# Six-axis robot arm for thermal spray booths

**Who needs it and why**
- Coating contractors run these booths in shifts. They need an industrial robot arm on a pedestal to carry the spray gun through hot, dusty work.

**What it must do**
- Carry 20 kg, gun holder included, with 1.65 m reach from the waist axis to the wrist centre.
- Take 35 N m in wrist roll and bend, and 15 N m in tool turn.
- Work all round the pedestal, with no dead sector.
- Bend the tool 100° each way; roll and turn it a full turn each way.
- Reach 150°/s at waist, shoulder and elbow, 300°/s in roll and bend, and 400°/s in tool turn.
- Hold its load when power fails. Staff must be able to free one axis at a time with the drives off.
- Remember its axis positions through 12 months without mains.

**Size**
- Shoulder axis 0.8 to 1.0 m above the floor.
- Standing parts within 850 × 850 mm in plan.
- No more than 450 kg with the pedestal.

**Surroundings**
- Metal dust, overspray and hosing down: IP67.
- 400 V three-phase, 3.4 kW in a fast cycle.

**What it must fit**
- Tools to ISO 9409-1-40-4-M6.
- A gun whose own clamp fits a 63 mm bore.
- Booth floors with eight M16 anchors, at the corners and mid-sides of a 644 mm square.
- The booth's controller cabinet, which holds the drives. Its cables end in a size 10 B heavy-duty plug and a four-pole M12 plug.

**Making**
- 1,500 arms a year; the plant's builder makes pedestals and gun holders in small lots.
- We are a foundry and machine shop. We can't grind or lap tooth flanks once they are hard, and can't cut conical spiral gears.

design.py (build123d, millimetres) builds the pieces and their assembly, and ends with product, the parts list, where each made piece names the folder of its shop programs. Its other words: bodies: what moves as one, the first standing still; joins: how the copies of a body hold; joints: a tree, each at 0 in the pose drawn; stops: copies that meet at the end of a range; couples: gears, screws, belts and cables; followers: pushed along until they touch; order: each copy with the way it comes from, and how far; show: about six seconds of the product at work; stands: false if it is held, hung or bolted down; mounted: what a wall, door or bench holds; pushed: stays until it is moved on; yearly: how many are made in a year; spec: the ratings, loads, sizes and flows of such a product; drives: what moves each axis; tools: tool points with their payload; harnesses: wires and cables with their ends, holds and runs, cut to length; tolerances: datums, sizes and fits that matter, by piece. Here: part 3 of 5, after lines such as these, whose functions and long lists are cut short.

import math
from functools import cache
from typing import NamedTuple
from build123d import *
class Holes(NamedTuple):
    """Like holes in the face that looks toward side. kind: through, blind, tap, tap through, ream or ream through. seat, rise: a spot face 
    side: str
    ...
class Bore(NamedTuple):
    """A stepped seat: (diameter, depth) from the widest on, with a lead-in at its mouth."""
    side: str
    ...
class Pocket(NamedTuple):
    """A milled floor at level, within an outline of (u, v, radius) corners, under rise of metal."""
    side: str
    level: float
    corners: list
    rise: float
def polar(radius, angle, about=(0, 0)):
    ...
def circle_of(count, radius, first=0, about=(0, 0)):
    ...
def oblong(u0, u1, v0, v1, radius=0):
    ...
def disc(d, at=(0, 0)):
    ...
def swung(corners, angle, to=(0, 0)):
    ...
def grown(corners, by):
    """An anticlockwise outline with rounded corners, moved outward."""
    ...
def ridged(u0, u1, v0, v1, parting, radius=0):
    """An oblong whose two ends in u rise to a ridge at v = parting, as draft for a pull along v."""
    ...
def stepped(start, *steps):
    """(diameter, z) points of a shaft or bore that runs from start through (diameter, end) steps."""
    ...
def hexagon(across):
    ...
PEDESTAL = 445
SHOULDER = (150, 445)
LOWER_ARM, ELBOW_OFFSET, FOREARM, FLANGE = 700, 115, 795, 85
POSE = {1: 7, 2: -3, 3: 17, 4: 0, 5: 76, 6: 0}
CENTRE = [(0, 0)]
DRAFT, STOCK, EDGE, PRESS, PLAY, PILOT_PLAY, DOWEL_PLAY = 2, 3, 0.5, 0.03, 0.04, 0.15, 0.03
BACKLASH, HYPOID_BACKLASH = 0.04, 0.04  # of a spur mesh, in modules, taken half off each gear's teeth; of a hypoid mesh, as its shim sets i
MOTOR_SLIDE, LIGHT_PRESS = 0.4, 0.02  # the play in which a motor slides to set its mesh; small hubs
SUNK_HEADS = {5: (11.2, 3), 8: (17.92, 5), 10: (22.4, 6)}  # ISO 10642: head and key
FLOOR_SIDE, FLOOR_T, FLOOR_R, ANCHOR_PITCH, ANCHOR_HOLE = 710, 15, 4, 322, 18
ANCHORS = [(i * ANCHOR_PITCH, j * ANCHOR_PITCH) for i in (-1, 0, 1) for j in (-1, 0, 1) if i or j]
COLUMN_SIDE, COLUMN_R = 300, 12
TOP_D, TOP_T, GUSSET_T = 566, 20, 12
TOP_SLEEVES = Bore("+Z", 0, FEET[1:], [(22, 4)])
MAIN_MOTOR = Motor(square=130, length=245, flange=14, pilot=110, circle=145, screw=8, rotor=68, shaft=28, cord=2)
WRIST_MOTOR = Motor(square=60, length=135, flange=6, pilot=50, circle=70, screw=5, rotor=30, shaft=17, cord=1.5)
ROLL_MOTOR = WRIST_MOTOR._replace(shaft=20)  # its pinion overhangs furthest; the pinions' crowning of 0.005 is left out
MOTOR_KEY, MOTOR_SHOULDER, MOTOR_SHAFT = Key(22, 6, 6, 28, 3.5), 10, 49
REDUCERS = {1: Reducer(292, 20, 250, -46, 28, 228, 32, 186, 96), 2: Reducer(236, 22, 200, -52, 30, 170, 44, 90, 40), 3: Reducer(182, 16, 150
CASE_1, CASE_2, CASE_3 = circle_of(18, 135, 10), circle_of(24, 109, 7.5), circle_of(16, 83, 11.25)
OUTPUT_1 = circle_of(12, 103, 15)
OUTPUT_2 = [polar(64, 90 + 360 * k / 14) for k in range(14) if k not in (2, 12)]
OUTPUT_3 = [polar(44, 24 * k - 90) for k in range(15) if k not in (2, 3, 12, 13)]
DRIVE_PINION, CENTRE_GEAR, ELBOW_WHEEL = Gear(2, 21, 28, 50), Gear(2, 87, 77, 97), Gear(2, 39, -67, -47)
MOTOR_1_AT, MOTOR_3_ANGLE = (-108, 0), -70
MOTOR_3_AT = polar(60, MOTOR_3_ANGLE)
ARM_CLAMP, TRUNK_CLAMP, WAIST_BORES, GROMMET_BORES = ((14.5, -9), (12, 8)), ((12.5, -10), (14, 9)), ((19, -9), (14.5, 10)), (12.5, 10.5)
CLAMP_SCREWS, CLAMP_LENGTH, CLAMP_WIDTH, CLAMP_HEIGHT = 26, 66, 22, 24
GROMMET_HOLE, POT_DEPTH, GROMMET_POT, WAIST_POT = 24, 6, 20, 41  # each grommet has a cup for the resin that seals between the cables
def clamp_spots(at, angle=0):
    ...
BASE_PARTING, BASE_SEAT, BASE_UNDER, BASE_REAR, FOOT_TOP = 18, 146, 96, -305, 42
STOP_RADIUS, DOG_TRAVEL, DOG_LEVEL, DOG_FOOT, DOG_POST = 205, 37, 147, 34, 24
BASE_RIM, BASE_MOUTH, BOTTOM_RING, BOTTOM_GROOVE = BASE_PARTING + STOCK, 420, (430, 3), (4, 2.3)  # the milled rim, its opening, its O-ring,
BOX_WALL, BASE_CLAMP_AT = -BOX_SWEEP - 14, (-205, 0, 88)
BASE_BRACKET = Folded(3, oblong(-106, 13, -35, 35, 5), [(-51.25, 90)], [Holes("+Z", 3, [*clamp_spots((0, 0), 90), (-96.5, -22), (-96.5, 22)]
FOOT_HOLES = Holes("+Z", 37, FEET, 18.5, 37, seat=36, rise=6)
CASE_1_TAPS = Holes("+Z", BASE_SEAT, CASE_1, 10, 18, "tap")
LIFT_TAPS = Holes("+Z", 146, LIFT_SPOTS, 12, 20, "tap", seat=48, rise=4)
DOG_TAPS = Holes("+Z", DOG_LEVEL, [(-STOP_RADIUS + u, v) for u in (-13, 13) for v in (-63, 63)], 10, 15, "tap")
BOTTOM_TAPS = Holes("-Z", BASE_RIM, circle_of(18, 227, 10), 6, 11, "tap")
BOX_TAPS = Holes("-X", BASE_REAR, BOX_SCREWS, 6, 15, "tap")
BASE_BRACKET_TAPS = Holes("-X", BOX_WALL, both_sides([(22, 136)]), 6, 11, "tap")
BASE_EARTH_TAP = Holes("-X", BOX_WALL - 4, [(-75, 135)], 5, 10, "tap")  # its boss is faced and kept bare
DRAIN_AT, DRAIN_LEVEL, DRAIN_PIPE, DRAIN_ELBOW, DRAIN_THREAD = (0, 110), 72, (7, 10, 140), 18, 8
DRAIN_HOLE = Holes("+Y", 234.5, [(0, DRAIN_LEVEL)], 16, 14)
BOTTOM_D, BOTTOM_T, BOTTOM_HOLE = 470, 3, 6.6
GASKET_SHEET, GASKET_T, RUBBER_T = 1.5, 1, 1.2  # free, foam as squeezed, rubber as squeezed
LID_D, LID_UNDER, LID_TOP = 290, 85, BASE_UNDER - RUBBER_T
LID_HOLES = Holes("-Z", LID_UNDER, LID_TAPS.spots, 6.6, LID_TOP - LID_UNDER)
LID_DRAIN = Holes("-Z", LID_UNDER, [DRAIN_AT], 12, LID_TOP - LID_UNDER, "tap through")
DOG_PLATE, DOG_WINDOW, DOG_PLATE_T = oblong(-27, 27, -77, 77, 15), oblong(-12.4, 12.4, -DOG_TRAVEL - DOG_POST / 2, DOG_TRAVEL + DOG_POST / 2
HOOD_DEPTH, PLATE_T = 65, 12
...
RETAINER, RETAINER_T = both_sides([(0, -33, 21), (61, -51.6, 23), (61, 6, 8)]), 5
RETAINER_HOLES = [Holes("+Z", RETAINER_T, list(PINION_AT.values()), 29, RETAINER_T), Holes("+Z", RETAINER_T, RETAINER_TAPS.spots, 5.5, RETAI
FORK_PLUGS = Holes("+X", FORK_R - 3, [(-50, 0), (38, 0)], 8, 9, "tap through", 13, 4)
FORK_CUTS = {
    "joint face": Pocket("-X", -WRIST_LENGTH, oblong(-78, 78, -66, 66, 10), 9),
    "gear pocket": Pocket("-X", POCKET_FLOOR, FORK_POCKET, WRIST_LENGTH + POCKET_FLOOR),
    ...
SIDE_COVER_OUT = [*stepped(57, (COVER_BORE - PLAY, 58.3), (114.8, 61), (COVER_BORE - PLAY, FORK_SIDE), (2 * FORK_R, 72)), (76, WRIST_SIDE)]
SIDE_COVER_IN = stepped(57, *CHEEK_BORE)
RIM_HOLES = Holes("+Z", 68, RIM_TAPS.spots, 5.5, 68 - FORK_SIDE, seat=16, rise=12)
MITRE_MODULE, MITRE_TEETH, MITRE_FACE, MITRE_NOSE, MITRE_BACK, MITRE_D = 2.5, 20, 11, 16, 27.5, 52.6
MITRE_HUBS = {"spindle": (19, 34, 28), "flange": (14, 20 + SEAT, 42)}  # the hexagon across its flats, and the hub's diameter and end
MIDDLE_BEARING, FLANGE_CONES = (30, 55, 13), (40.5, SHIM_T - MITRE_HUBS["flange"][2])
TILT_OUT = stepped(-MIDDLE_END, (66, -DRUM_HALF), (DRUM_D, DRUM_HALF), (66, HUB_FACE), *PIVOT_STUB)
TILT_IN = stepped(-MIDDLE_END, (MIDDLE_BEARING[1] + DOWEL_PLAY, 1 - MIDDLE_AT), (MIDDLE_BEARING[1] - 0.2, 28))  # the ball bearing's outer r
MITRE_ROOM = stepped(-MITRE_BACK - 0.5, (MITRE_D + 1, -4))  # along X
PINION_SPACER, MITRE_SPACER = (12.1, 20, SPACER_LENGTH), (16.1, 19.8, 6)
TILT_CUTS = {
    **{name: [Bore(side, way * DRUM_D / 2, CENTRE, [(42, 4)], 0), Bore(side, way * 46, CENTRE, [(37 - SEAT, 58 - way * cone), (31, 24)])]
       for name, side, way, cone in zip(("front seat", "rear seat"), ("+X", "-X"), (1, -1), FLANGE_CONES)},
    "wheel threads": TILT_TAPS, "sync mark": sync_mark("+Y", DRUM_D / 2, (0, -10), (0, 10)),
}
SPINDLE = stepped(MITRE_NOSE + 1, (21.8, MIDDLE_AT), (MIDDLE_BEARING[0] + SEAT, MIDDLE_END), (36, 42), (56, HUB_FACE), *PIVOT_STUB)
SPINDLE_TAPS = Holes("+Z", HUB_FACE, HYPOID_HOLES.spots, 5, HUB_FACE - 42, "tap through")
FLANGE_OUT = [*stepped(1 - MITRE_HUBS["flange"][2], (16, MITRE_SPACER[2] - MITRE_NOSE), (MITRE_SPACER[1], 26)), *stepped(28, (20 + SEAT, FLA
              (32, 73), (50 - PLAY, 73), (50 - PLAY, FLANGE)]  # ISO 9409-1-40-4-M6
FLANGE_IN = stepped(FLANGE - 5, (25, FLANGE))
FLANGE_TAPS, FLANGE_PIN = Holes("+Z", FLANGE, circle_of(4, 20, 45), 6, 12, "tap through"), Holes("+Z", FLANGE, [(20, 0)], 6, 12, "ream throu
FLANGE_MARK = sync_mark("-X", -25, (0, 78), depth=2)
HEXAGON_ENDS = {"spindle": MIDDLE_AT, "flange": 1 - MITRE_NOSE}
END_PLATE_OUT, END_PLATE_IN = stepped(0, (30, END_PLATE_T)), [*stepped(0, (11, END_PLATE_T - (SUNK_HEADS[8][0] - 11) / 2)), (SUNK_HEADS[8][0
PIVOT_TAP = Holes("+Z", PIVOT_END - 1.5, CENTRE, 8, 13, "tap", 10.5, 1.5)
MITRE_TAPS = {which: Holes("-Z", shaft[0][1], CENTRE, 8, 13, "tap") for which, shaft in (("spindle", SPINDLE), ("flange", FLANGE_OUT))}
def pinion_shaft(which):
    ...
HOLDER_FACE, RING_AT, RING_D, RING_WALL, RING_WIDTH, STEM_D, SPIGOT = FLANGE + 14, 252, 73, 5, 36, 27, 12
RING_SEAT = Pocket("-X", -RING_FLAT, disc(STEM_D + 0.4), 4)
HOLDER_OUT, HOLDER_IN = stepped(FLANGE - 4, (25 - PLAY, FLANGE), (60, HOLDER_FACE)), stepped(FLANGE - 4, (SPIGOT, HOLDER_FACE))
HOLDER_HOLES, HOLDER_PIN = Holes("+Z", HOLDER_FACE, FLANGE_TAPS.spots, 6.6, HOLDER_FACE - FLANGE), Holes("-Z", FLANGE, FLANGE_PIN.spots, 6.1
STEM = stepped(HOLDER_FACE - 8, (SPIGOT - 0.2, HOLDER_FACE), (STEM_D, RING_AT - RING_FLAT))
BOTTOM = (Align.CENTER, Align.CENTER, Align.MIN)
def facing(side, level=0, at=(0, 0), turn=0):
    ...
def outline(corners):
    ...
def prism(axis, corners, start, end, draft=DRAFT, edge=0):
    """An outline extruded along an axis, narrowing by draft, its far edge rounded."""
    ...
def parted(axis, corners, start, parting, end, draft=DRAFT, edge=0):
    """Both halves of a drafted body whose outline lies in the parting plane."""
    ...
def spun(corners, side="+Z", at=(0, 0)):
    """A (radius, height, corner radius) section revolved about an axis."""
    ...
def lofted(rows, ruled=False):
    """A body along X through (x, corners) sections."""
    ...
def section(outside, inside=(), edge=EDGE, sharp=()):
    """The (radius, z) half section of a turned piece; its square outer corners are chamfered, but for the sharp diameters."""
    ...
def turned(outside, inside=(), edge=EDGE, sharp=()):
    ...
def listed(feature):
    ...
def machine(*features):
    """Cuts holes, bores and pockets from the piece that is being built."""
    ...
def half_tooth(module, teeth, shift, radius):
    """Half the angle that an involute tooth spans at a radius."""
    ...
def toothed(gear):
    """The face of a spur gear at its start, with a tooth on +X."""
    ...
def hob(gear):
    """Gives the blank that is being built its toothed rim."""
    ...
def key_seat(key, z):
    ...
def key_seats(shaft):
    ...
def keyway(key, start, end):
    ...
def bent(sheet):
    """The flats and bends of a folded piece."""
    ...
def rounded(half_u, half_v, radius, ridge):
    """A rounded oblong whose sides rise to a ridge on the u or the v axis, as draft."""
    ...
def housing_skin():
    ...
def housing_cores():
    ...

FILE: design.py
@cache
def make_elbow_housing():
    with BuildPart() as p:
        add(housing_skin())
        add(housing_cores(), mode=Mode.SUBTRACT)
        machine(*HOUSING_CUTS.values())
    return p.part


def cover_body(wall):
    return lofted([(x + wall * (k == len(COVER_ROWS) - 1), raised(cover_section(inset + wall))) for k, (x, inset) in enumerate(COVER_ROWS)], True)


@cache
def cover_core():
    with BuildPart() as p:
        add(cover_body(5))
        add([prism("X", cover_notch(k, 13.5), COVER_SEAT - 60, COVER_SEAT + STOCK, 1.2) for k in range(6)], mode=Mode.SUBTRACT)
        add(prism("X", raised(cover_section(24)), COVER_SEAT + STOCK, COVER_SEAT + 50, 3))
    return p.part


def cover_notch(k, half):
    return swung(oblong(-half, 40, -half, half, half - 0.5), COVER_NOTCHES[k], COVER_HOLES.spots[k])


def cover_skin():
    return cover_body(0).cut(*(prism("X", cover_notch(k, 8.5), COVER_SEAT - 60, COVER_HOLES.level - 2, 1.5) for k in range(6)))


@cache
def make_rear_cover():
    with BuildPart() as p:
        add(cover_skin())
        add(cover_core(), mode=Mode.SUBTRACT)
        machine(*COVER_CUTS.values())
    return p.part


@cache
def make_cover_gasket():
    with BuildPart() as p:
        add(prism("Z", cover_section(), 0, GASKET_SHEET, 0))
        machine(Pocket("+Z", 0, cover_section(COVER_RIM), GASKET_SHEET), Holes("+Z", GASKET_SHEET, COVER_SCREWS, 5.5, GASKET_SHEET))
    return p.part


@cache
def make_motor_plate():
    with BuildPart() as p:
        add(prism("X", MOTOR_PLATE, LEDGE, PLATE_FRONT, 0))
        machine(*MOTOR_PLATE_CUTS.values())
    return p.part


@cache
def nose_skin():
    with BuildPart() as p:
        add(prism("X", [(*c[:2], c[2] if len(c) > 2 else 200) for c in housing_section(*FRONT_SECTION)], HOUSING_FRONT - STOCK, NOSE_FACE, 1.5, 3))
        add(spun(NOSE, "+X"))
        add(prism("X", NOSE_BOSS, NOSE_FACE - 2, 214, 4, 2))
        add(prism("X", disc(34, NOSE_PLUGS[1].spots[0]), NOSE_FACE - 2, 206, 4, 2))
    return p.part


@cache
def make_nose():
    with BuildPart() as p:
        add(nose_skin())
        add(spun(NOSE_ROOM, "+X"), mode=Mode.SUBTRACT)
        machine(*NOSE_CUTS.values())
    return p.part


@cache
def make_cable_guard():
    with BuildPart() as p:
        add(bent(GUARD))
    return p.part


# ================================================================ forearm
@cache
def forearm_skin():
    with BuildPart() as p:
        add(lofted([(x, rounded(*sizes, "v")) for x, *sizes in FOREARM_ROWS]))
        add(spun(FOREARM_NECK, "+X"))
        add(prism("X", rounded(*WRIST_FLANGE, "v"), 615, 650, 0) & prism("Z", ridged(621.5, WRIST_SEAM + 2, -75, 75, 0), -70, 70, 0))
        taper = prism("Z", [(360, -51), (610, -44), (610, 44), (360, 51)], -30, 30, 0)
        add(parted("Y", FOREARM_PANEL, -52, 0, 52) & taper)
    return p.part


@cache
def make_forearm():
    with BuildPart() as p:
        add(forearm_skin())
        add(spun(FOREARM_ROOM, "+X"), mode=Mode.SUBTRACT)
        journal = section([*JOURNAL, (160, COLLAR), (160, COLLAR + 10)])
        add(prism("X", disc(150), TUBE_REAR - 8, COLLAR, 0).cut(spun(journal, "+X")), mode=Mode.SUBTRACT)
        machine(Pocket("+X", WRIST_SEAM, disc(180), 8), FOREARM_BORES, ROLL_TAPS, WRIST_HOLES, SCREW_POCKETS, FOREARM_MARK)
    return p.part


@cache
def make_roll_gear():
    with BuildPart() as p:
        revolve(turned(ROLL_GEAR_OUT, ROLL_GEAR_IN, sharp=[ROLL_GEAR.tip]))
        hob(ROLL_GEAR)
        machine(ROLL_GEAR_HOLES)
    return p.part


@cache
def make_layshaft():
    with BuildPart() as p:
        revolve(turned(LAYSHAFT, sharp=[LAY_PINION.tip]))
        hob(LAY_PINION)
        machine(key_seats("lay"))
    return p.part


@cache
def make_hollow_shaft():
    with BuildPart() as p:
        revolve(turned(HOLLOW_SHAFT, HOLLOW_BORE))
        machine(key_seats("hollow"))
    return p.part


@cache
def make_central_shaft():
    with BuildPart() as p:
        revolve(turned(CENTRAL_SHAFT))
        machine(key_seats("central"))
    return p.part


def wheel_bore(which):
    _, hub, key = WHEELS[which]
    return stepped(hub[0][1], (key.d, hub[-1][1]))


@cache
def keyed_wheel(which):
    gear, hub, key = WHEELS[which]
    with BuildPart() as p:
        revolve(turned(hub, wheel_bore(which), sharp=[gear.tip]))
        hob(gear)
        keyway(key, hub[0][1], hub[-1][1])
    return p.part


def make_lay_wheel():
    return keyed_wheel("lay")


def make_bend_wheel():
    return keyed_wheel("bend")


def make_turn_wheel():
    return keyed_wheel("turn")


def make_hollow_shaft_gear():
    return keyed_wheel("hollow")


def make_central_shaft_gear():
    return keyed_wheel("central")


def make_wrist_input_gear():
    return keyed_wheel("input")


# ================================================================ wrist
@cache
def fork_skin():
    with BuildPart() as p:
        add(lofted([(x, rounded(*sizes, "u")) for x, *sizes in FORK_ROWS], True) & prism("Y", ridged(-WRIST_LENGTH - 2, 20, -75, 75, 0), -80, 80, 0))
        for way in (1, -1):
            ramp = prism("Y", [(-150, way * 68), (-84, way * 42, 30), (10, way * 42), (10, way * 80), (-150, way * 80)], -40, 40, 0)
            add(ramp & prism("Z", [(-146, -12, 8), (-92, -SCOOP - 2, 60), (20, -SCOOP - 2), (20, SCOOP + 2), (-92, SCOOP + 2, 60), (-146, 12, 8)], way * 80, way * 38), mode=Mode.SUBTRACT)
        add(spun(FORK_BARREL, "+Y") & prism("X", [(-85.5, -80), (90, -80), (90, 80), (-85.5, 80), (-87.8, 0)], -80, 80, 0))
        add(Solid.make_cone(3, 12, 108, Plane((-136, -67, 0), z_dir=(108, -7.5, 0))))
        add(Solid.make_cone(5, 7, 36, Plane((65, -66, 0), z_dir=(-35, -16, 0))))
        for way in (1, -1):
            add(prism("Z", oblong(-30, 100, -SLOT - 2, SLOT + 2), way * 76, 0, 1.5), mode=Mode.SUBTRACT)
            add(prism("X", [(-SLOT - 1, way * 40), (SLOT + 1, way * 40), (SLOT + 1.9, way * 76), (-SLOT - 1.9, way * 76)], -20, -62, 0) & prism("Z", oblong(-62, 0, -30, 30), way * 78, way * 38, 3), mode=Mode.SUBTRACT)
    return p.part


@cache
def fork_cores():
    with BuildPart() as pocket:
        add(prism("X", rounded(48, 26, 22, "u"), -200, GEAR_FLOOR - STOCK, 0) & prism("Y", ridged(-190, -100, -40, 40, 0), -80, 80, 0))
        add(prism("X", FORK_HOLLOW, GEAR_FLOOR - 6, -68, 1, 3))
    return [spun(FORK_ROOM, "+Y"), pocket.part]


@cache
def make_wrist_fork():
    with BuildPart() as p:
        add(fork_skin())
        add(fork_cores(), mode=Mode.SUBTRACT)
        machine(*FORK_CUTS.values())
        outer, inner = (prism("X", grown(FORK_POCKET, GROOVE_OFFSET + way * GROOVE_WIDTH / 2), -WRIST_LENGTH, GROOVE_DEPTH - WRIST_LENGTH, 0) for way in (1, -1))
        add(outer.cut(inner), mode=Mode.SUBTRACT)
    return p.part


@cache
def make_wrist_cover():
    with BuildPart() as p:
        revolve(turned(SIDE_COVER_OUT, SIDE_COVER_IN))
        machine(RIM_HOLES)
    return p.part


@cache
def make_tilt_housing():
    with BuildPart() as p:
        revolve(turned(TILT_OUT, TILT_IN))
        add(spun(section(MITRE_ROOM, edge=0), "+X"), mode=Mode.SUBTRACT)
        machine(*TILT_CUTS.values(), PIVOT_TAP)
    return p.part


def hypoid_flank(x, z, side):
    """The y of one flank of a left-hand gap: the furthest that the pinion's tooth sweeps there as pinion and wheel turn together."""
    below, pitch, y = PINION_PITCH_D / 2 - z, LEAD / STARTS, 0
    reach, tooth = math.sqrt((PINION_TIP / 2 + TIP_RELIEF) ** 2 - below ** 2), LEAD / 4 + pitch / 2 - PINION_GROOVE_AT["bend"]

    def swept(radius, across):
        along = math.sqrt(radius ** 2 - (PINION_DROP + across) ** 2)
        half = pitch / 4 + HYPOID_BACKLASH / 2 - (math.hypot(across, below) - PINION_PITCH_D / 2) * math.tan(math.radians(PINION_FLANK))
        return math.atan2(PINION_DROP + across, along) + (math.tau * (along - tooth + side * half) / LEAD - math.atan2(across, below)) / HYPOID_RATIO

    for _ in range(8):
        y = x * math.tan((max if side > 0 else min)(swept(math.hypot(x, y), reach * k / 40) for k in range(-40, 41)))
    return y


def hypoid_gap(x, hand):
    """A section of one spiral gap: two flanks and a round root."""
    levels = [HYPOID_FOOT + (HYPOID_TIP + 0.2 - HYPOID_FOOT) * k / 9 for k in range(10)]
    a, b = ([Vector(x, hand * hypoid_flank(x, z, side), z) for z in levels] for side in (-1, 1))
    return Wire([Edge.make_spline(a[::-1], parameters=levels), Edge.make_three_point_arc(a[0], (x, (a[0].Y + b[0].Y) / 2, HYPOID_ROOT), b[0]),
                 Edge.make_spline(b, parameters=levels), Edge.make_line(b[-1], a[-1])])


@cache
def hypoid_wheel(hand):
    gap = Solid.make_loft([hypoid_gap(x, hand) for x in HYPOID_STATIONS])
    with BuildPart() as p:
        revolve(turned(HYPOID_OUT, HYPOID_IN, sharp=HYPOID_RIM))
        with PolarLocations(0, HYPOID_TEETH):
            add(gap, mode=Mode.SUBTRACT)
        machine(HYPOID_HOLES)
    return p.part


def make_bend_hypoid_wheel():
    return hypoid_wheel(1)


def make_turn_hypoid_wheel():
    return hypoid_wheel(-1)


@cache
def hypoid_pinion(which, hand):
    start, end = PINION_TEETH
    step, edges = 360 / STARTS, []
    flank = [(d / 2, step / 4 + (d - PINION_PITCH_D) / 2 * math.tan(math.radians(PINION_FLANK)) * 360 / LEAD) for d in (PINION_ROOT, (PINION_ROOT + PINION_TIP) / 2, PINION_TIP)]
    for k in range(STARTS):
        groove = k * step + hand * (start - PINION_GROOVE_AT[which]) * 360 / LEAD
        down, up = [polar(r, groove - a) for r, a in reversed(flank)], [polar(r, groove + a) for r, a in flank]
        edges += [Edge.make_three_point_arc(*down), Edge.make_three_point_arc(down[2], polar(PINION_ROOT / 2, groove), up[0]), Edge.make_three_point_arc(*up),
                  Edge.make_three_point_arc(up[2], polar(PINION_TIP / 2, groove + step / 2), polar(PINION_TIP / 2, groove + step - flank[2][1]))]
    with BuildPart() as p:
        revolve(turned(pinion_shaft(which)[:-2], sharp=[22, PINION_ROOT - 0.4]))
        add(Solid.extrude_linear_with_rotation(Face(Wire(edges)), (0, 0, 0), (0, 0, end - start), hand * 360 * (end - start) / LEAD).moved(Location((0, 0, start))))
        machine(key_seats(which), end_tap(pinion_shaft(which)[0][1]))
    return p.part


def end_tap(z):
    return Holes("-Z", z, CENTRE, 5, 11.5, "tap")


def make_bend_pinion():
    return hypoid_pinion("bend", 1)


def make_turn_pinion():
    return hypoid_pinion("turn", -1)

@cache
def sleeve(bore, d, length, edge=0.3):
    with BuildPart() as p:
        revolve(turned(stepped(0, (d, length)), stepped(0, (bore, length)), edge))
    return p.part


def make_pinion_spacer():
    return sleeve(*PINION_SPACER)


def make_shaft_spacer():
    return sleeve(*SHAFT_SPACER)


def make_mitre_spacer():
    return sleeve(*MITRE_SPACER)


def shaft_hexagon(which):
    return hexagon(MITRE_HUBS[which][0] + LIGHT_PRESS)


def mill_hexagon(which):
    """Gives the shaft that is being built the flats on which its mitre gear is pressed."""
    start, end = MITRE_TAPS[which].level, HEXAGON_ENDS[which]
    add(prism("Z", disc(24), start, end, 0).cut(prism("Z", shaft_hexagon(which), start, end, 0)), mode=Mode.SUBTRACT)


@cache
def make_mitre_spindle():
    with BuildPart() as p:
        revolve(turned(SPINDLE))
        mill_hexagon("spindle")
        machine(SPINDLE_TAPS, MITRE_TAPS["spindle"], PIVOT_TAP)
    return p.part


@cache
def make_tool_flange():
    with BuildPart() as p:
        revolve(turned(FLANGE_OUT, FLANGE_IN, sharp=[MITRE_SPACER[1]]))
        mill_hexagon("flange")
        machine(FLANGE_TAPS, FLANGE_PIN, FLANGE_MARK, MITRE_TAPS["flange"])
    return p.part


@cache
def make_end_plate():
    with BuildPart() as p:
        revolve(turned(END_PLATE_OUT, END_PLATE_IN, 0.3))
    return p.part


@cache
def make_pinion_retainer():
    with BuildPart() as p:
        add(prism("Z", RETAINER, 0, RETAINER_T, 0))
        machine(RETAINER_HOLES)
    return p.part


@cache
def make_holder_disc():
    with BuildPart() as p:
        revolve(turned(HOLDER_OUT, HOLDER_IN))
        machine(HOLDER_HOLES, HOLDER_PIN)
    return p.part


@cache
def make_holder_stem():
    with BuildPart() as p:
        revolve(turned(STEM))
    return p.part


@cache
def make_holder_ring():
    with BuildPart() as p:
        with BuildSketch():
            Circle(RING_D / 2)
            Circle(RING_D / 2 - RING_WALL, mode=Mode.SUBTRACT)
        extrude(amount=RING_WIDTH / 2, both=True)
        machine(RING_SEAT)
    return p.part


# ================================================================ bought parts
HEADS = {3: (5.5, 2.5), 4: (7, 3), 5: (8.5, 4), 6: (10, 5), 8: (13, 6), 10: (16, 8), 12: (18, 10), 16: (24, 14)}
BUTTON_HEADS = {5: (9.5, 2.75, 3), 6: (10.5, 3.3, 4), 8: (14, 4.4, 5)}
BALL, BALL_ROWS = 4.76, (-7, -108)
SOCKET_STUB, SOCKET_SPREAD, SOCKET_INSET = 14, 18, 28
SOCKET_FLANGE, SOCKET_INSERT = oblong(-21.5, 21.5, -46.5, 46.5, 4), oblong(-17, 17, -33, 33, 3)
SOCKET_HOLES = Holes("+Z", 0, swung(POWER_TAPS.spots, 0, (-POWER_AT[0], -POWER_AT[1])), 4.5, 4)


def solid_of(outside, inside=(), edge=0):
    return spun(section(outside, inside, edge))


@cache
def cap_screw(d, length):
    head, key = HEADS[d]
    with BuildPart() as p:
        revolve(turned([(d - 1, -length), (d, 0.5 - length), (d, 0), (head, 0), (head, 0.9 * d), (head - 0.2 * d, d)], edge=0))
        add(prism("Z", hexagon(key), 0.45 * d, d, 0), mode=Mode.SUBTRACT)
    return p.part


@cache
def button_screw(d, length):
    head, high, key = BUTTON_HEADS[d]
    with BuildPart() as p:
        revolve(turned([(d - 1, -length), (d, 0.5 - length), (d, 0), (head, 0), (head, 0.15 * high), (0.9 * head, 0.4 * high), (0.48 * head, high)], edge=0))
        add(prism("Z", hexagon(key), 0.4 * high, high, 0), mode=Mode.SUBTRACT)
    return p.part


@cache
def sunk_screw(d, length):
    head, key = SUNK_HEADS[d]
    with BuildPart() as p:
        revolve(turned([(0.8 * d, -length), (d, 0.1 * d - length), (d, (d - head) / 2), (head, 0)], edge=0))
        add(prism("Z", hexagon(key), -0.44 * d, 0, 0), mode=Mode.SUBTRACT)
    return p.part


@cache
def toothed_washer():
    with BuildPart() as p:
        with BuildSketch():
            Circle(10 / 2)
            Circle(5.3 / 2, mode=Mode.SUBTRACT)
            with PolarLocations(10 / 2, 8):
                Rectangle(2.4, 1.6, mode=Mode.SUBTRACT)
        extrude(amount=TOOTHED_T)
    return p.part


@cache
def drain_elbow():
    half, drop = DRAIN_ELBOW / 2, DRAIN_LEVEL - LID_UNDER
    with BuildPart() as p:
        add(prism("Z", oblong(-half, half, -half, half, 2), 0, drop - half, 0))
        add(prism("Z", disc(LID_DRAIN.d), 0, 9, 0))
        machine(Holes("+Z", 9, CENTRE, DRAIN_PIPE[0], 12 - drop))
        machine(Holes("+Y", half, [(0, drop)], DRAIN_PIPE[1], DRAIN_THREAD))
    return p.part


@cache
def drain_cap():
    with BuildPart() as p:
        add(prism("Z", hexagon(14), -DRAIN_THREAD, 4, 0))
        machine(Holes("-Z", -DRAIN_THREAD, CENTRE, DRAIN_PIPE[1], DRAIN_THREAD))
    return p.part


@cache
def nut(d, across, high):
    with BuildPart() as p:
        add(prism("Z", hexagon(across), 0, high, 0))
        Cylinder(d / 2, high, align=BOTTOM, mode=Mode.SUBTRACT)
    return p.part


@cache
def lock_nut():
    with BuildPart() as p:
        add(nut(6, 10, 5.2))
        revolve(turned([(9.4, 5.2), (8, 7)], stepped(5.2, (6, 7)), 0))
    return p.part


@cache
def slotted_nut():
    (d, face, high), (width, depth) = LAY_NUT, LAY_NUT_SLOT
    with BuildPart() as p:
        revolve(turned([(face, 0), (d, 1), (d, high)], stepped(0, (LAY_THREAD[0], high)), 0))
        with PolarLocations(d / 2, 4):
            Box(2 * depth, width, high, align=BOTTOM, mode=Mode.SUBTRACT)
    return p.part


@cache
def standoff():
    with BuildPart() as p:
        add(prism("Z", hexagon(5.5), 0, STANDOFF, 0))
        add(prism("Z", disc(3), 0, -6, 0))
        machine(Holes("+Z", STANDOFF, CENTRE, 3, 6))
    return p.part


@cache
def pin(d, start, end):
    with BuildPart() as p:
        revolve(turned(stepped(start, (d, end)), edge=0.6))
    return p.part


@cache
def screw_plug(head, high, length, d=12):
    with BuildPart() as p:
        revolve(turned(stepped(-length, (d, 0), (head, high)), edge=high / 6))
        add(prism("Z", hexagon(d / 2), high - 5, high, 0), mode=Mode.SUBTRACT)
    return p.part


@cache
def parallel_key(key):
    with BuildPart() as p:
        add(prism("X", key_seat(key, 0).corners, key.d / 2 - key.depth, key.top - 0.2, 0))
    return p.part


@cache
def o_ring(bore, cord):
    with BuildPart() as p:
        Torus((bore + cord) / 2, cord / 2)
    return p.part


@cache
def wrist_o_ring():
    path = outline(grown(FORK_POCKET, GROOVE_OFFSET)).outer_wire()
    with BuildPart() as p:
        with BuildSketch(Plane(path @ 0, x_dir=(0, 0, 1), z_dir=path % 0)):
            Circle(1.5 / 2)
        sweep(path=path)
    return p.part


@cache
def bearing_ring(bore, d, width, outer, taper=0):
    """One ring of a bearing; the rolling elements go with the outer one. A taper roller bearing's cone is widest at z = 0."""
    race = [(bore + (d - bore) * share + 0.06 * outer, z) for share, z in ((0.32 + taper, 0), (0.32 - taper / 2, width))]
    with BuildPart() as p:
        revolve(turned(stepped(0, (d, width)), race, 0.3) if outer else turned(race, stepped(0, (bore, width)), 0))
    return p.part


@cache
def ball_cage(motor):
    radius = (motor.shaft + BALL + PLAY) / 2
    with BuildPart() as p:
        add(spun(oblong(radius - 0.8, radius + 0.8, -0.4, 0.4)))
        with PolarLocations(radius, 7, 10):
            Sphere(BALL / 2)
    return p.part


@cache
def needle_cup(bore, d, width):
    with BuildPart() as p:
        revolve(turned(stepped(0, (d, width)), stepped(0, (bore + 1, 1), (d - 1, width - 1), (bore + 1, width)), 0.15))
    return p.part


@cache
def needle_cage(bore, d, width):
    with BuildPart() as p:
        revolve(turned(stepped(1.05, (d - 1.03, width - 1.05)), stepped(1.05, (bore + 0.03, width - 1.05)), 0.15))
    return p.part


@cache
def lip_seal(shaft, d, width):
    r, rim, lip = shaft / 2, d / 2 + 0.1, width / 5
    with BuildPart() as p:
        add(spun([(r + 0.4, 0), (rim, 0), (rim, width), (rim - lip, width), (rim - lip, lip), (r + 0.4 + lip, lip), (r + 1.2 * lip, 0.9 * width), (r + 0.3, 0.9 * width), (r - 0.02, 0.7 * width)]))
    return p.part


@cache
def sealing_cap(d):
    with BuildPart() as p:
        revolve(turned(stepped(0, (d + 0.2, CAP_WIDTH)), stepped(1.5, (d - 4, CAP_WIDTH))))
    return p.part


@cache
def mitre_gear(which):
    """Straight teeth on a pitch cone of 45 degrees whose apex is the origin."""
    pitch, (across, hub, end) = MITRE_MODULE * MITRE_TEETH / 2, MITRE_HUBS[which]
    cone, half, rim = pitch * math.sqrt(2), math.sqrt(0.5), MITRE_D / 2
    toe = 1 - MITRE_FACE / cone
    flank = [(h, 180 / MITRE_TEETH - half_tooth(MITRE_MODULE, MITRE_TEETH / half, 0, cone + h) / half) for h in (MITRE_MODULE * k for k in (-1.2, -0.8, -0.4, 0, 0.4, 0.8, 1.1))]
    gap = [Vector(*polar(pitch + h * half, 180 / MITRE_TEETH + way * angle), pitch - h * half) for way in (1, -1) for h, angle in flank[::way]]
    slope = (pitch - MITRE_MODULE * half) / (pitch + MITRE_MODULE * half)
    with BuildPart() as p:
        add(spun([(0, MITRE_NOSE), (MITRE_NOSE / slope, MITRE_NOSE), (rim, rim * slope), (rim, 2 * pitch - rim), (2 * pitch - MITRE_BACK, MITRE_BACK), (hub / 2, MITRE_BACK), (hub / 2, end), (0, end)]))
        with PolarLocations(0, MITRE_TEETH):
            add(Solid.make_loft([Wire.make_polygon([at * size for at in gap]) for size in (0.8 * toe, 1.1)], True), mode=Mode.SUBTRACT)
        add(prism("Z", hexagon(across), MITRE_NOSE, end, 0), mode=Mode.SUBTRACT)
    return p.part


def motor_sockets(motor):
    """Mouths of the power and the resolver socket, and the way they face."""
    if motor in (WRIST_MOTOR, ROLL_MOTOR):
        return [(0, v, -motor.length - 4) for v in (-12, 12)], (0, 0, -1)
    return [(motor.square / 2 + SOCKET_STUB, v, SOCKET_INSET - motor.length) for v in (-SOCKET_SPREAD, SOCKET_SPREAD)], (1, 0, 0)


def rotor_profile(motor, gap=0):
    """Resolver rotor, rear journal, brake disc, magnets and front journal."""
    z, shaft = [round(-motor.length * share) for share in (0.94, 0.86, 0.74, 0.71, 0.58, 0.16)], motor.shaft + gap / 10
    return stepped(z[0] - gap, (0.6 * motor.rotor + gap, z[1] + gap / 10), (shaft, z[2] - gap / 10), (1.3 * motor.rotor + gap, z[3] + gap / 10), (shaft, z[4] - 6 * gap), (motor.rotor + gap, z[5] + 6 * gap), (shaft, 5))


@cache
def motor_case(motor):
    half, corner = motor.square / 2, motor.square / 7
    body = [(u, v, 3) for a in (0, 90, 180, 270) for u, v in swung([(half, half - corner), (half - corner, half)], a)]
    screws, (mouths, way) = circle_of(4, motor.circle / 2, 45), motor_sockets(motor)
    with BuildPart() as p:
        add(prism("Z", body, -motor.flange, -motor.length, 0, 2))
        flute = oblong(motor.circle / 2 - motor.screw, motor.square, -motor.screw, motor.screw, motor.screw)
        add([prism("Z", swung(flute, a), 0, -motor.length, 0) for a in (45, 135, 225, 315)], mode=Mode.SUBTRACT)
        panels = [prism("X", oblong((v - 0.13) * half, (v + 0.13) * half, -0.76 * motor.length, -0.14 * motor.length, 3), half, half - 2, 0) for v in (-0.36, 0, 0.36)]
        add([panel.rotate(Axis.Z, a) for panel in panels for a in (0, 90, 180, 270)], mode=Mode.SUBTRACT)
        seam = prism("Z", disc(2 * motor.square), 0, 1, 0).cut(prism("Z", [(0.97 * u, 0.97 * v) for u, v, _ in body], 0, 1, 0))
        add([seam.moved(Location((0, 0, z))) for z in (7 - motor.length, -0.78 * motor.length)], mode=Mode.SUBTRACT)
        add(prism("Z", oblong(-half, half, -half, half, motor.screw), 0, -motor.flange, 0))
        add(solid_of(stepped(-1, (motor.pilot - PLAY, 3)), edge=EDGE))
        for mouth, d in zip(mouths, (21, 16)):
            add(Solid.make_cylinder(d / 2, SOCKET_STUB if way[0] else 4, Plane(mouth, z_dir=-Vector(way))))
        add(solid_of(rotor_profile(motor, 1)), mode=Mode.SUBTRACT)
        add(solid_of(stepped(-0.8 * motor.cord, (motor.pilot + 2 + 2.7 * motor.cord, 0)), stepped(-0.8 * motor.cord, (motor.pilot + 1.8, 0))), mode=Mode.SUBTRACT)
        if motor in (WRIST_MOTOR, ROLL_MOTOR):
            add([prism("Z", disc(motor.shaft + 2 * BALL + 0.1), z - BALL / 2 - PLAY, z + BALL / 2 + PLAY, 0) for z in BALL_ROWS], mode=Mode.SUBTRACT)
        machine(Holes("+Z", 0, screws, 1.1 * motor.screw, motor.flange))
    return p.part


@cache
def motor_rotor(motor, pinion=None):
    with BuildPart() as p:
        if pinion:
            revolve(turned([*rotor_profile(motor)[:-1], (motor.shaft, pinion.start), (pinion.tip, pinion.start), (pinion.tip, pinion.end)], edge=0))
            hob(pinion)
        else:
            revolve(turned([*rotor_profile(motor)[:-1], (motor.shaft, MOTOR_SHOULDER), *stepped(MOTOR_SHOULDER, (MOTOR_KEY.d, MOTOR_SHAFT))], stepped(MOTOR_SHAFT - 20, (8, MOTOR_SHAFT))))
            add(parallel_key(MOTOR_KEY).moved(Location((0, 0, 30))))
    return p.part


def reducer_input(axis, gap=0):
    r = REDUCERS[axis]
    return stepped(r.back - 1, (r.bore - 0.1 + gap, -12 - gap), (r.bore + 8 + gap, gap), (r.bore - 0.1 + gap, r.face + 6 if axis == 1 else 12 + gap))


@cache
def reducer_case(axis):
    r = REDUCERS[axis]
    with BuildPart() as p:
        revolve(turned(stepped(r.back, (r.pilot - PILOT_PLAY, -12), (r.pilot - 4.8, -8), (r.pilot - PILOT_PLAY, 0), (r.flange, r.thick), (r.pilot - 2, r.barrel)),
                       stepped(r.back, (r.output + 0.1, -4.05), (r.output + 12.1, r.thick + 0.05), (r.output + 0.1, r.barrel - r.seal[2]), (r.seal[1], r.barrel))))
        machine(Holes("+Z", r.thick, (CASE_1, CASE_2, CASE_3)[axis - 1], 11 if axis == 1 else 9, r.thick))
    return p.part


@cache
def reducer_output(axis):
    r = REDUCERS[axis]
    with BuildPart() as p:
        revolve(turned(stepped(r.back, (r.output, -4), (r.output + 12, r.thick), (r.output, r.face), (r.spigot - PILOT_PLAY, r.face + 5))))
        add(solid_of(reducer_input(axis, 0.1)), mode=Mode.SUBTRACT)
        if axis == 1:
            add(spun(oblong(109.4, 112.1, r.face - 1.6, r.face)), mode=Mode.SUBTRACT)
        machine(Holes("-Z", r.back + 12, OUTPUT_1, 11, 70, seat=17, rise=12) if axis == 1 else Holes("+Z", r.face, (OUTPUT_2, OUTPUT_3)[axis - 2], (12, 10)[axis - 2], 22))
    return p.part


@cache
def reducer_gear(axis):
    r, wheel = REDUCERS[axis], {1: CENTRE_GEAR, 3: ELBOW_WHEEL}.get(axis)
    with BuildPart() as p:
        add(solid_of(reducer_input(axis)))
        if wheel:
            add(prism("Z", disc(r.bore - 0.1), 0, wheel.start if axis == 1 else wheel.end, 0))
            add(Solid.extrude(toothed(wheel), (0, 0, wheel.end - wheel.start)))
        if axis == 1:
            machine(Holes("+Z", wheel.end, CENTRE, 72, 150))
        if axis == 2:
            mouth = SEAT_2 - MOTOR_2_SEAT + MOTOR_SHOULDER
            add(prism("Z", disc(r.bore - 0.1), mouth, 0, 0))
            machine(Holes("-Z", mouth, CENTRE, MOTOR_KEY.d, 41))
            keyway(MOTOR_KEY, mouth, mouth + 41)
    return p.part


@cache
def twin_clamp(bores):
    with BuildPart() as p:
        add(prism("Z", oblong(-CLAMP_LENGTH / 2, CLAMP_LENGTH / 2, -CLAMP_WIDTH / 2, CLAMP_WIDTH / 2, 3), 0, CLAMP_HEIGHT, 0))
        for d, x in bores:
            machine(*(Bore(side, way * CLAMP_WIDTH / 2, [(x, CLAMP_HEIGHT / 2)], [(d, CLAMP_WIDTH / 2)], 1) for side, way in (("+Y", 1), ("-Y", -1))))
        machine(Holes("+Z", CLAMP_HEIGHT, clamp_spots((0, 0)), 6.6, CLAMP_HEIGHT))
    return p.part


@cache
def grommet(bore):
    with BuildPart() as p:
        revolve(turned(stepped(-12, (GROMMET_HOLE + 0.4, 0), (30, 4)), stepped(-12, (bore, 4 - POT_DEPTH), (GROMMET_POT, 4))))
    return p.part


@cache
def drain_grommet():
    with BuildPart() as p:
        revolve(turned(stepped(-12, (DRAIN_HOLE.d + 0.4, 0), (22, 3)), stepped(-12, (DRAIN_PIPE[1] - 0.3, 3))))
    return p.part


@cache
def waist_grommet():
    with BuildPart() as p:
        revolve(turned(stepped(-13, (RISER_SEAT + 0.8, 0), (RISER_SEAT + 6, 3)), stepped(3 - POT_DEPTH, (WAIST_POT, 3))))
        machine([Holes("+Z", 3, [(x, 0)], d, 16) for d, x in WAIST_BORES])
    return p.part


@cache
def potting(d, *bores):
    """The resin in a grommet's cup; what runs in between the cables is drawn as part of the bundle"""
    with BuildPart() as p:
        Cylinder(d / 2, POT_DEPTH, align=BOTTOM)
        machine([Holes("+Z", POT_DEPTH, [(x, 0)], bore, POT_DEPTH) for bore, x in bores])
    return p.part


@cache
def button_cap():
    """A boot that snaps into the plate; its stem hangs on a thin crown, which springs it back."""
    stem = BUTTON_WALL + STANDOFF - PLUNGER_FREE - BUTTON_PLAY
    with BuildPart() as p:
        add(spun([(0, -4), (4.5, -4), (7, -2), (7, 0), (5.35, 0), (5.35, BUTTON_WALL), (5.8, BUTTON_WALL), (5.8, BUTTON_WALL + 0.4), (4.7, BUTTON_WALL + 1.4),
                  (3.8, BUTTON_WALL + 1.4), (3.8, -3.3), (1.8, -3.3), (1.8, stem), (0, stem)]))
    return p.part


@cache
def brake_switch():
    """It stands on z = 0, its plunger on the Z axis; the pins in the board are left out"""
    with BuildPart() as p:
        with Locations((-PLUNGER_AT, 0)):
            Box(*SWITCH, align=BOTTOM)
        add(prism("Y", [(-0.6, 0), (0.6, 0), (0.6, PLUNGER_FREE, 0.5), (-0.6, PLUNGER_FREE, 0.5)], -1.45, 1.45, 0))
    return p.part


@cache
def socket_gasket():
    with BuildPart() as p:
        add(prism("Z", SOCKET_FLANGE, 0, -GASKET_SHEET, 0))
        machine(Pocket("-Z", 0, SOCKET_INSERT, GASKET_SHEET), SOCKET_HOLES)
    return p.part


@cache
def power_socket():
    with BuildPart() as p:
        add(prism("Z", SOCKET_FLANGE, 0, -SOCKET_HOLES.depth, 0))
        add(prism("Z", oblong(-21.5, 21.5, -36.5, 36.5, 4), -4, -28, 0))
        add(prism("Z", SOCKET_INSERT, 0, 14 + RUBBER_T, 0))
        machine(Pocket("-Z", -12, oblong(-18, 18, -33, 33, 2), 16), SOCKET_HOLES)
    return p.part


@cache
def signal_socket():
    with BuildPart() as p:
        revolve(turned(stepped(-16, (12, -4), (23, 0), (16, 12)), stepped(-16, (9, -7))))
        add(spun(oblong(8.4, 10.4, -1.2, 0)), mode=Mode.SUBTRACT)
    return p.part


@cache
def battery():
    with BuildPart() as p:
        add(prism("X", oblong(-BATTERY[1] / 2, BATTERY[1] / 2, 0, BATTERY[2], 6), -BATTERY[0] / 2, BATTERY[0] / 2, 0))
        with BuildSketch():
            RectangleRounded(*BATTERY[:2], 5)
        extrude(amount=BATTERY[2], mode=Mode.INTERSECT)
    return p.part


@cache
def release_sign():
    with BuildPart() as p:
        with BuildSketch():
            RectangleRounded(*SIGN[:2], 3)
        extrude(amount=SIGN[2])
    return p.part


@cache
def battery_pad():
    with BuildPart() as p:
        with BuildSketch():
            RectangleRounded(*BATTERY[:2], 5)
        extrude(amount=GASKET_SHEET)
    return p.part


# ================================================================ where things lie
ON_FLOOR = Location((0, 0, 0), (0, 0, -90))
ON_BASE = ON_FLOOR * Location((0, 0, PEDESTAL))
ON_FRAME = ON_BASE * Rot(0, 0, POSE[1])
ON_ARM = ON_FRAME * Location((SHOULDER[0], 0, SHOULDER[1]), (0, POSE[2], 0))
ON_ELBOW = ON_ARM * Location((0, 0, LOWER_ARM), (0, POSE[3], 0))
ON_ROLL = ON_ELBOW * Location((0, 0, ELBOW_OFFSET))
ON_WRIST = ON_ROLL * Location((FOREARM, 0, 0))
ON_TILT = ON_WRIST * Rot(0, POSE[5], 0)
ON_FLANGE = ON_TILT * facing("+X")
ON_PLATE = ON_BASE * facing("+X", PLATE_BACK)
ON_TUBE_MOUTH = ON_FRAME * Pos(*RISER_AT, RISER_TOP)
ON_GUARD = ON_ELBOW * facing("-X", GUARD_FRONT, turn=180)
ON_SPINDLE = ON_TILT * Rot(0, 180 / MITRE_TEETH, 0)
ON_REDUCER = {1: ON_BASE * Pos(0, 0, BASE_SEAT), 2: ON_FRAME * facing("-Y", SEAT_2, SHOULDER), 3: ON_ELBOW * facing("-Y", SEAT_3)}
ON_MOTOR = {1: ON_FRAME * facing("-Z", DECK, MOTOR_1_AT, -90), 2: ON_FRAME * facing("-Y", MOTOR_2_SEAT, SHOULDER, 180), 3: ON_ELBOW * facing("-Y", MOTOR_3_SEAT, MOTOR_3_AT),
            **{axis: ON_ROLL * facing("+X", LEDGE, at) for axis, at in zip((4, 5, 6), WRIST_MOTORS)}}
ON_CLAMP = {"base": ON_BASE * Pos(*BASE_CLAMP_AT) * facing("-Z", turn=-90),
            "frame": ON_FRAME * facing("+Z", DECK, FRAME_CLAMP_AT, FRAME_CLAMP_ANGLE),
            **{name: ON_ARM * facing("-Y", level - ARM_BRACKET.t, (0, z)) for name, (level, z) in zip(("lower", "upper"), ARM_CLAMPS)},
            "elbow": ON_GUARD * facing("+Z", GUARD.t, GUARD_CLAMP_AT, GUARD_CLAMP_ANGLE - 180)}


def meshed(turn, gear, at, other, other_at):
    """The angle at which the other gear is in mesh with one that stands at turn."""
    line = math.degrees(math.atan2(other_at[1] - at[1], other_at[0] - at[0]))
    return line + 180 + (180 - (turn - line) * gear.teeth) / other.teeth


INPUT_GEAR = WHEELS["input"][0]
PINION_TURN = {which: 90 + hand * (HYPOID_RATIO * wheel + (PINION_GROOVE_AT[which] - PINION_GROOVE_AT["bend"]) * 360 / LEAD) for which, hand, wheel in (("bend", 1, POSE[5]), ("turn", -1, POSE[5] + 180 / MITRE_TEETH))}
SHAFT_TURN = {which: meshed(PINION_TURN[which], INPUT_GEAR, PINION_AT[which], INPUT_GEAR, (0, 0)) for which in PINION_AT}
LAY_TURN = meshed(0, ROLL_GEAR, (0, 0), LAY_PINION, LAY_AT)
ON_SHAFT = {"hollow": ON_ROLL * facing("+X", turn=SHAFT_TURN["bend"]), "central": ON_ROLL * facing("+X", turn=SHAFT_TURN["turn"]), "lay": ON_ROLL * facing("+X", 0, LAY_AT, LAY_TURN),
            **{which: ON_WRIST * facing("+X", 0, PINION_AT[which], PINION_TURN[which]) for which in PINION_AT}, "spindle": ON_SPINDLE * facing("-Y"), "flange": ON_FLANGE}
ROTOR_TURN = {1: 90, 2: 180, 3: meshed(0, ELBOW_WHEEL, (0, 0), DRIVE_PINION, MOTOR_3_AT), 4: meshed(LAY_TURN, LAY_WHEEL, LAY_AT, MOTOR_4_PINION, MOTOR_4_AT),
              5: meshed(SHAFT_TURN["bend"], BEND_WHEEL, (0, 0), MOTOR_5_PINION, MOTOR_5_AT), 6: meshed(SHAFT_TURN["turn"], TURN_WHEEL, (0, 0), MOTOR_6_PINION, MOTOR_6_AT)}
ON_ROTOR = {axis: ON_MOTOR[axis] * Rot(0, 0, turn) for axis, turn in ROTOR_TURN.items()}
ON_HYPOID = {"bend": ON_TILT * facing("-Y", HYPOID_PLANE), "turn": ON_SPINDLE * facing("+Y", -HYPOID_PLANE)}


def over(link, holes, grip=0):
    """Places on the axes of holes, grip above their mouths."""
    return [link * facing(one.side, one.level, at) * Pos(0, 0, grip) for one in listed(holes) for at in one.spots]


def motor_screws(axis, motor):
    return over(ON_MOTOR[axis], Holes("-Z", -motor.flange, circle_of(4, motor.circle / 2, 45), motor.screw, 0))


def clamp_screws(*names):
    return [ON_CLAMP[name] * Pos(*at, CLAMP_HEIGHT) for name in names for at in clamp_spots((0, 0))]


def clamp_nuts(name):
    return [ON_CLAMP[name] * facing("-Z", -GUARD.t, at) for at in clamp_spots((0, 0))]


def keys_of(shaft, key):
    return [ON_SHAFT[shaft] * Pos(0, 0, z) for one, z in KEY_SEATS[shaft] if one == key]


AT_ROLL_BEARINGS = [ON_ROLL * facing("+X", ROLL_BEARINGS[0]), ON_ROLL * facing("-X", ROLL_BEARINGS[1] + 20)]
AT_CASE_BEARINGS = [ON_ROLL * facing("+X", x, at) for x, at in ((ROLL_BEARINGS[0], LAY_AT), (LAYSHAFT[0][1], LAY_AT), (CENTRAL_SHAFT[0][1], (0, 0)))]
AT_SHAFT_BEARINGS = [ON_ROLL * facing("+X", x) for x in (TUBE_REAR, WRIST_SEAM - 16)]
AT_PINION_BEARINGS = [ON_WRIST * facing("+X", GEAR_FLOOR, at) for at in PINION_AT.values()]
CHEEKS = [ON_WRIST * facing("+Y"), ON_WRIST * facing("-Y")]
AT_PIVOT_BEARINGS = [cheek * facing("-Z", PIVOT_FACE) for cheek in CHEEKS]
AT_FLANGE_BEARINGS = [ON_TILT * facing(side, x) for side, x in zip(("-X", "+X"), FLANGE_CONES)]
AT_END_PLATES = {"tilt": [CHEEKS[0] * Pos(0, 0, PIVOT_END)], "spindle": [CHEEKS[1] * Pos(0, 0, PIVOT_END), ON_SHAFT["spindle"] * facing("-Z", MITRE_NOSE)],
                 "flange": [ON_TILT * facing("-X", -MITRE_HUBS["flange"][2])]}
AT_EARTHS = over(ON_PLATE, EARTH_TAP) + over(ON_BASE, [BASE_EARTH_TAP, HOOD_EARTH_TAP])
AT_DRAIN = ON_BASE * facing("+Y", DRAIN_AT[1] + DRAIN_ELBOW / 2 - DRAIN_THREAD, DRAIN_HOLE.spots[0])
AT_BALL_CAGES = {axis: [ON_MOTOR[axis] * Pos(0, 0, z) for z in BALL_ROWS] for axis in (4, 5, 6)}
AT_NEEDLES = [*(at * Pos(0, 0, 36) for at in AT_PINION_BEARINGS), ON_SHAFT["hollow"] * Pos(0, 0, HOLLOW_BORE[-1][1] - 10)]
AT_ENDS = [ON_WRIST * facing("-X", INPUT_X[which], at) for which, at in PINION_AT.items()]
HYPOID_BACKS = HYPOID_HOLES._replace(side="-Z", level=HYPOID_BACK)

PLACES = {  # of each piece's copies, by the body that carries them
    "Floor plate": {"base": [ON_FLOOR]},
    "Column": {"base": [ON_FLOOR * Pos(0, 0, FLOOR_T)]},
    "Gusset": {"base": [Rot(0, 0, a) * facing(side, way * GUSSET_T / 2, (COLUMN_SIDE / 2, z)) for side, way, z in (("-Y", 1, FLOOR_T), ("+Y", -1, PEDESTAL - TOP_T)) for a in (0, 90, 180, 270)]},
    "Top plate": {"base": [ON_BASE]},
    "Anchor stud": {"base": [Pos(*at, 55) for at in ANCHORS]},
    "Anchor washer": {"base": [Pos(*at, FLOOR_T) for at in ANCHORS]},
    "Anchor nut": {"base": [Pos(*at, FLOOR_T + 3) for at in ANCHORS]},
    "Guide sleeve": {"base": over(ON_BASE, TOP_SLEEVES, -4)},
    "Base": {"base": [ON_BASE]},
    "Base washer": {"base": over(ON_BASE, FOOT_HOLES)},
    "Base bolt": {"base": over(ON_BASE, FOOT_HOLES, 3)},
    "Lifting hole cap": {"base": over(ON_BASE, LIFT_TAPS)},
    "Stop dog": {"dog": [ON_BASE * Pos(-STOP_RADIUS, 0, DOG_LEVEL - 10)]},
    "Dog plate": {"base": [ON_BASE * Pos(-STOP_RADIUS, 0, DOG_LEVEL)]},
    "Dog plate screw": {"base": over(ON_BASE, DOG_TAPS, DOG_PLATE_T)},

    "Waist reducer case": {"base": [ON_REDUCER[1]]},
    "Waist reducer output": {"frame": [ON_FRAME * Pos(0, 0, BASE_SEAT)]},
    "Waist reducer centre gear": {"centre gear": [ON_FRAME * Pos(0, 0, BASE_SEAT)]},
    "Waist seal": {"base": [ON_REDUCER[1] * facing("-Z", REDUCERS[1].barrel)]},
    "Waist O-ring": {"base": [ON_REDUCER[1] * Pos(0, 0, -10)]},
    "Waist output O-ring": {"frame": [ON_FRAME * Pos(0, 0, FRAME_FOOT - 0.8)]},
    "Waist case screw": {"base": over(ON_BASE, CASE_1_TAPS, REDUCERS[1].thick)},
    "Waist output screw": {"frame": over(ON_FRAME, OUTPUT_1_TAPS, 66)},
    "Oil lid": {"base": [ON_BASE]},
    "Oil lid gasket": {"base": [ON_BASE * Pos(0, 0, LID_TOP)]},
    "Oil lid screw": {"base": over(ON_BASE, LID_HOLES)},
    "Cable tube seal": {"base": [ON_BASE * Pos(0, 0, LID_TOP - 8)]},
    "Drain elbow": {"base": [ON_BASE * Pos(*DRAIN_AT, LID_UNDER)]},
    "Drain grommet": {"base": over(ON_BASE, DRAIN_HOLE)},
    "Drain pipe": {"base": [AT_DRAIN]},
    "Drain cap": {"base": [AT_DRAIN * Pos(0, 0, DRAIN_PIPE[2])]},
    "Bottom O-ring": {"base": [ON_BASE * Pos(0, 0, BASE_RIM + BOTTOM_GROOVE[1] / 2)]},
    "Bottom plate": {"base": [ON_BASE * Pos(0, 0, BASE_RIM - BOTTOM_T)]},
    "Bottom screw": {"base": over(ON_BASE, BOTTOM_TAPS, BOTTOM_T)},
    "Hood gasket": {"base": [ON_BASE * facing("+X", HOOD_FRONT - GASKET_T), ON_BASE * facing("+X", HOOD_BACK + GASKET_T - GASKET_SHEET)]},
    "Connector hood": {"base": [ON_BASE]},
    "Connector plate": {"base": [ON_PLATE]},
    "Hood screw": {"base": over(ON_BASE, BOX_TAPS, BASE_REAR - PLATE_BACK)},
    "Power socket": {"base": [ON_PLATE * Pos(*POWER_AT, -RUBBER_T)]},
    "Power socket gasket": {"base": [ON_PLATE * Pos(*POWER_AT)]},
    "Power socket screw": {"base": over(ON_PLATE, POWER_TAPS, SOCKET_HOLES.depth + RUBBER_T)},
    "Signal socket": {"base": [ON_PLATE * Pos(*SIGNAL_AT)]},
    "Signal socket nut": {"base": [ON_PLATE * Pos(*SIGNAL_AT, SOCKET_WALL)]},
    "Signal socket O-ring": {"base": [ON_PLATE * Pos(*SIGNAL_AT, -0.6)]},
    "Earth washer": {"base": AT_EARTHS},
    "Earth screw": {"base": [at * Pos(0, 0, TOOTHED_T + RING_T) for at in AT_EARTHS]},
    "Standoff": {"base": over(ON_PLATE, PLATE_CUTS["standoff threads"])},
    "Measurement board": {"base": [ON_PLATE * Pos(*MEASURE_AT, PLATE_T + STANDOFF)]},
    "Brake board": {"base": [ON_PLATE * Pos(*BRAKE_AT, PLATE_T + STANDOFF)]},
    "Brake switch": {"base": [ON_PLATE * facing("-Z", PLATE_T + STANDOFF, at) for at in PLATE_CUTS["button holes"].spots]},
    "Board screw": {"base": over(ON_PLATE, PLATE_CUTS["standoff threads"], STANDOFF + BOARD_T)},
    "Brake button cap": {"base": [ON_PLATE * Pos(*at, PLATE_T - BUTTON_WALL) for at in PLATE_CUTS["button holes"].spots]},
    "Backup battery": {"base": [ON_PLATE * facing("+Z", BATTERY_FLOOR + GASKET_T, BATTERY_AT, 90)]},
    "Battery pad": {"base": [ON_PLATE * facing("+Z", BATTERY_FLOOR, BATTERY_AT, 90)]},
    "Battery strap": {"base": [ON_PLATE * facing("+Z", BATTERY_FLOOR + GASKET_T + BATTERY[2], BATTERY_AT, 90)]},
    "Strap screw": {"base": over(ON_PLATE, STRAP_TAPS, BATTERY_STRAP.t)},
    "Release sign": {"base": [ON_PLATE * facing("-Z", 0, SIGN_AT)]},
    "Frame": {"frame": [ON_FRAME]},
    "Cable tube": {"frame": [ON_FRAME]},
    "Waist grommet": {"frame": [ON_TUBE_MOUTH]},
    "Waist potting": {"frame": [ON_TUBE_MOUTH * Pos(0, 0, 3 - POT_DEPTH)]},
    "Stop pin": {"frame": [ON_FRAME * Pos(STOP_RADIUS, 0, LUG_UNDER)]},
    "Pin plate": {"frame": [ON_FRAME * Pos(STOP_RADIUS, 0, LUG_UNDER - PIN_PLATE_T)]},
    "Pin plate screw": {"frame": over(ON_FRAME, PIN_TAPS, PIN_PLATE_T)},
    "Oil plug": {"frame": over(ON_FRAME, FRAME_PLUGS), "elbow": over(ON_ELBOW, HOUSING_PLUGS) + over(ON_ROLL, NOSE_PLUGS)},
    "Wrist oil plug": {"forearm": over(ON_WRIST, FORK_PLUGS)},
    "Main motor": {"frame": [ON_MOTOR[1], ON_MOTOR[2]]},
    "Main motor rotor": {"rotor 1": [ON_ROTOR[1]], "rotor 2": [ON_ROTOR[2]]},
    "Main motor O-ring": {"frame": [ON_MOTOR[axis] * Pos(0, 0, -0.8) for axis in (1, 2)]},
    "Motor screw": {"frame": motor_screws(1, MAIN_MOTOR) + motor_screws(2, MAIN_MOTOR)},
    "Drive pinion": {"rotor 1": [ON_ROTOR[1]], "rotor 3": [ON_ROTOR[3]]},
    "Pinion washer": {"rotor 1": [ON_ROTOR[1] * Pos(0, 0, DRIVE_PINION.end)], "rotor 3": [ON_ROTOR[3] * Pos(0, 0, DRIVE_PINION.end)]},
    "Pinion screw, thread lock": {"rotor 1": [ON_ROTOR[1] * Pos(0, 0, DRIVE_PINION.end + 3)], "rotor 3": [ON_ROTOR[3] * Pos(0, 0, DRIVE_PINION.end + 3)]},
    "Shoulder reducer case": {"frame": [ON_REDUCER[2]]},
    "Shoulder reducer output": {"lower arm": [ON_ARM * facing("-Y", SEAT_2)]},
    "Shoulder reducer input gear": {"rotor 2": [ON_REDUCER[2]]},
    "Shoulder seal": {"frame": [ON_REDUCER[2] * facing("-Z", REDUCERS[2].barrel)]},
    "Shoulder O-ring": {"frame": [ON_REDUCER[2] * Pos(0, 0, -10)]},
    "Shoulder case screw": {"frame": over(ON_FRAME, CASE_2_TAPS, REDUCERS[2].thick)},
    "Cable riser": {"frame": [ON_FRAME]},
    "Riser O-ring": {"frame": [ON_FRAME * Pos(0, 0, TUBE_RING)]},
    "Riser screw, thread lock": {"frame": over(ON_FRAME, RISER_TAPS, RISER_HOLES.depth)},
    "Base bracket": {"base": [ON_BASE * Pos(*BASE_CLAMP_AT)]},
    "Base bracket screw, thread lock": {"base": over(ON_BASE, BASE_BRACKET_TAPS, BASE_BRACKET.t)},
    "Trunk clamp": {"base": [ON_CLAMP["base"]]},
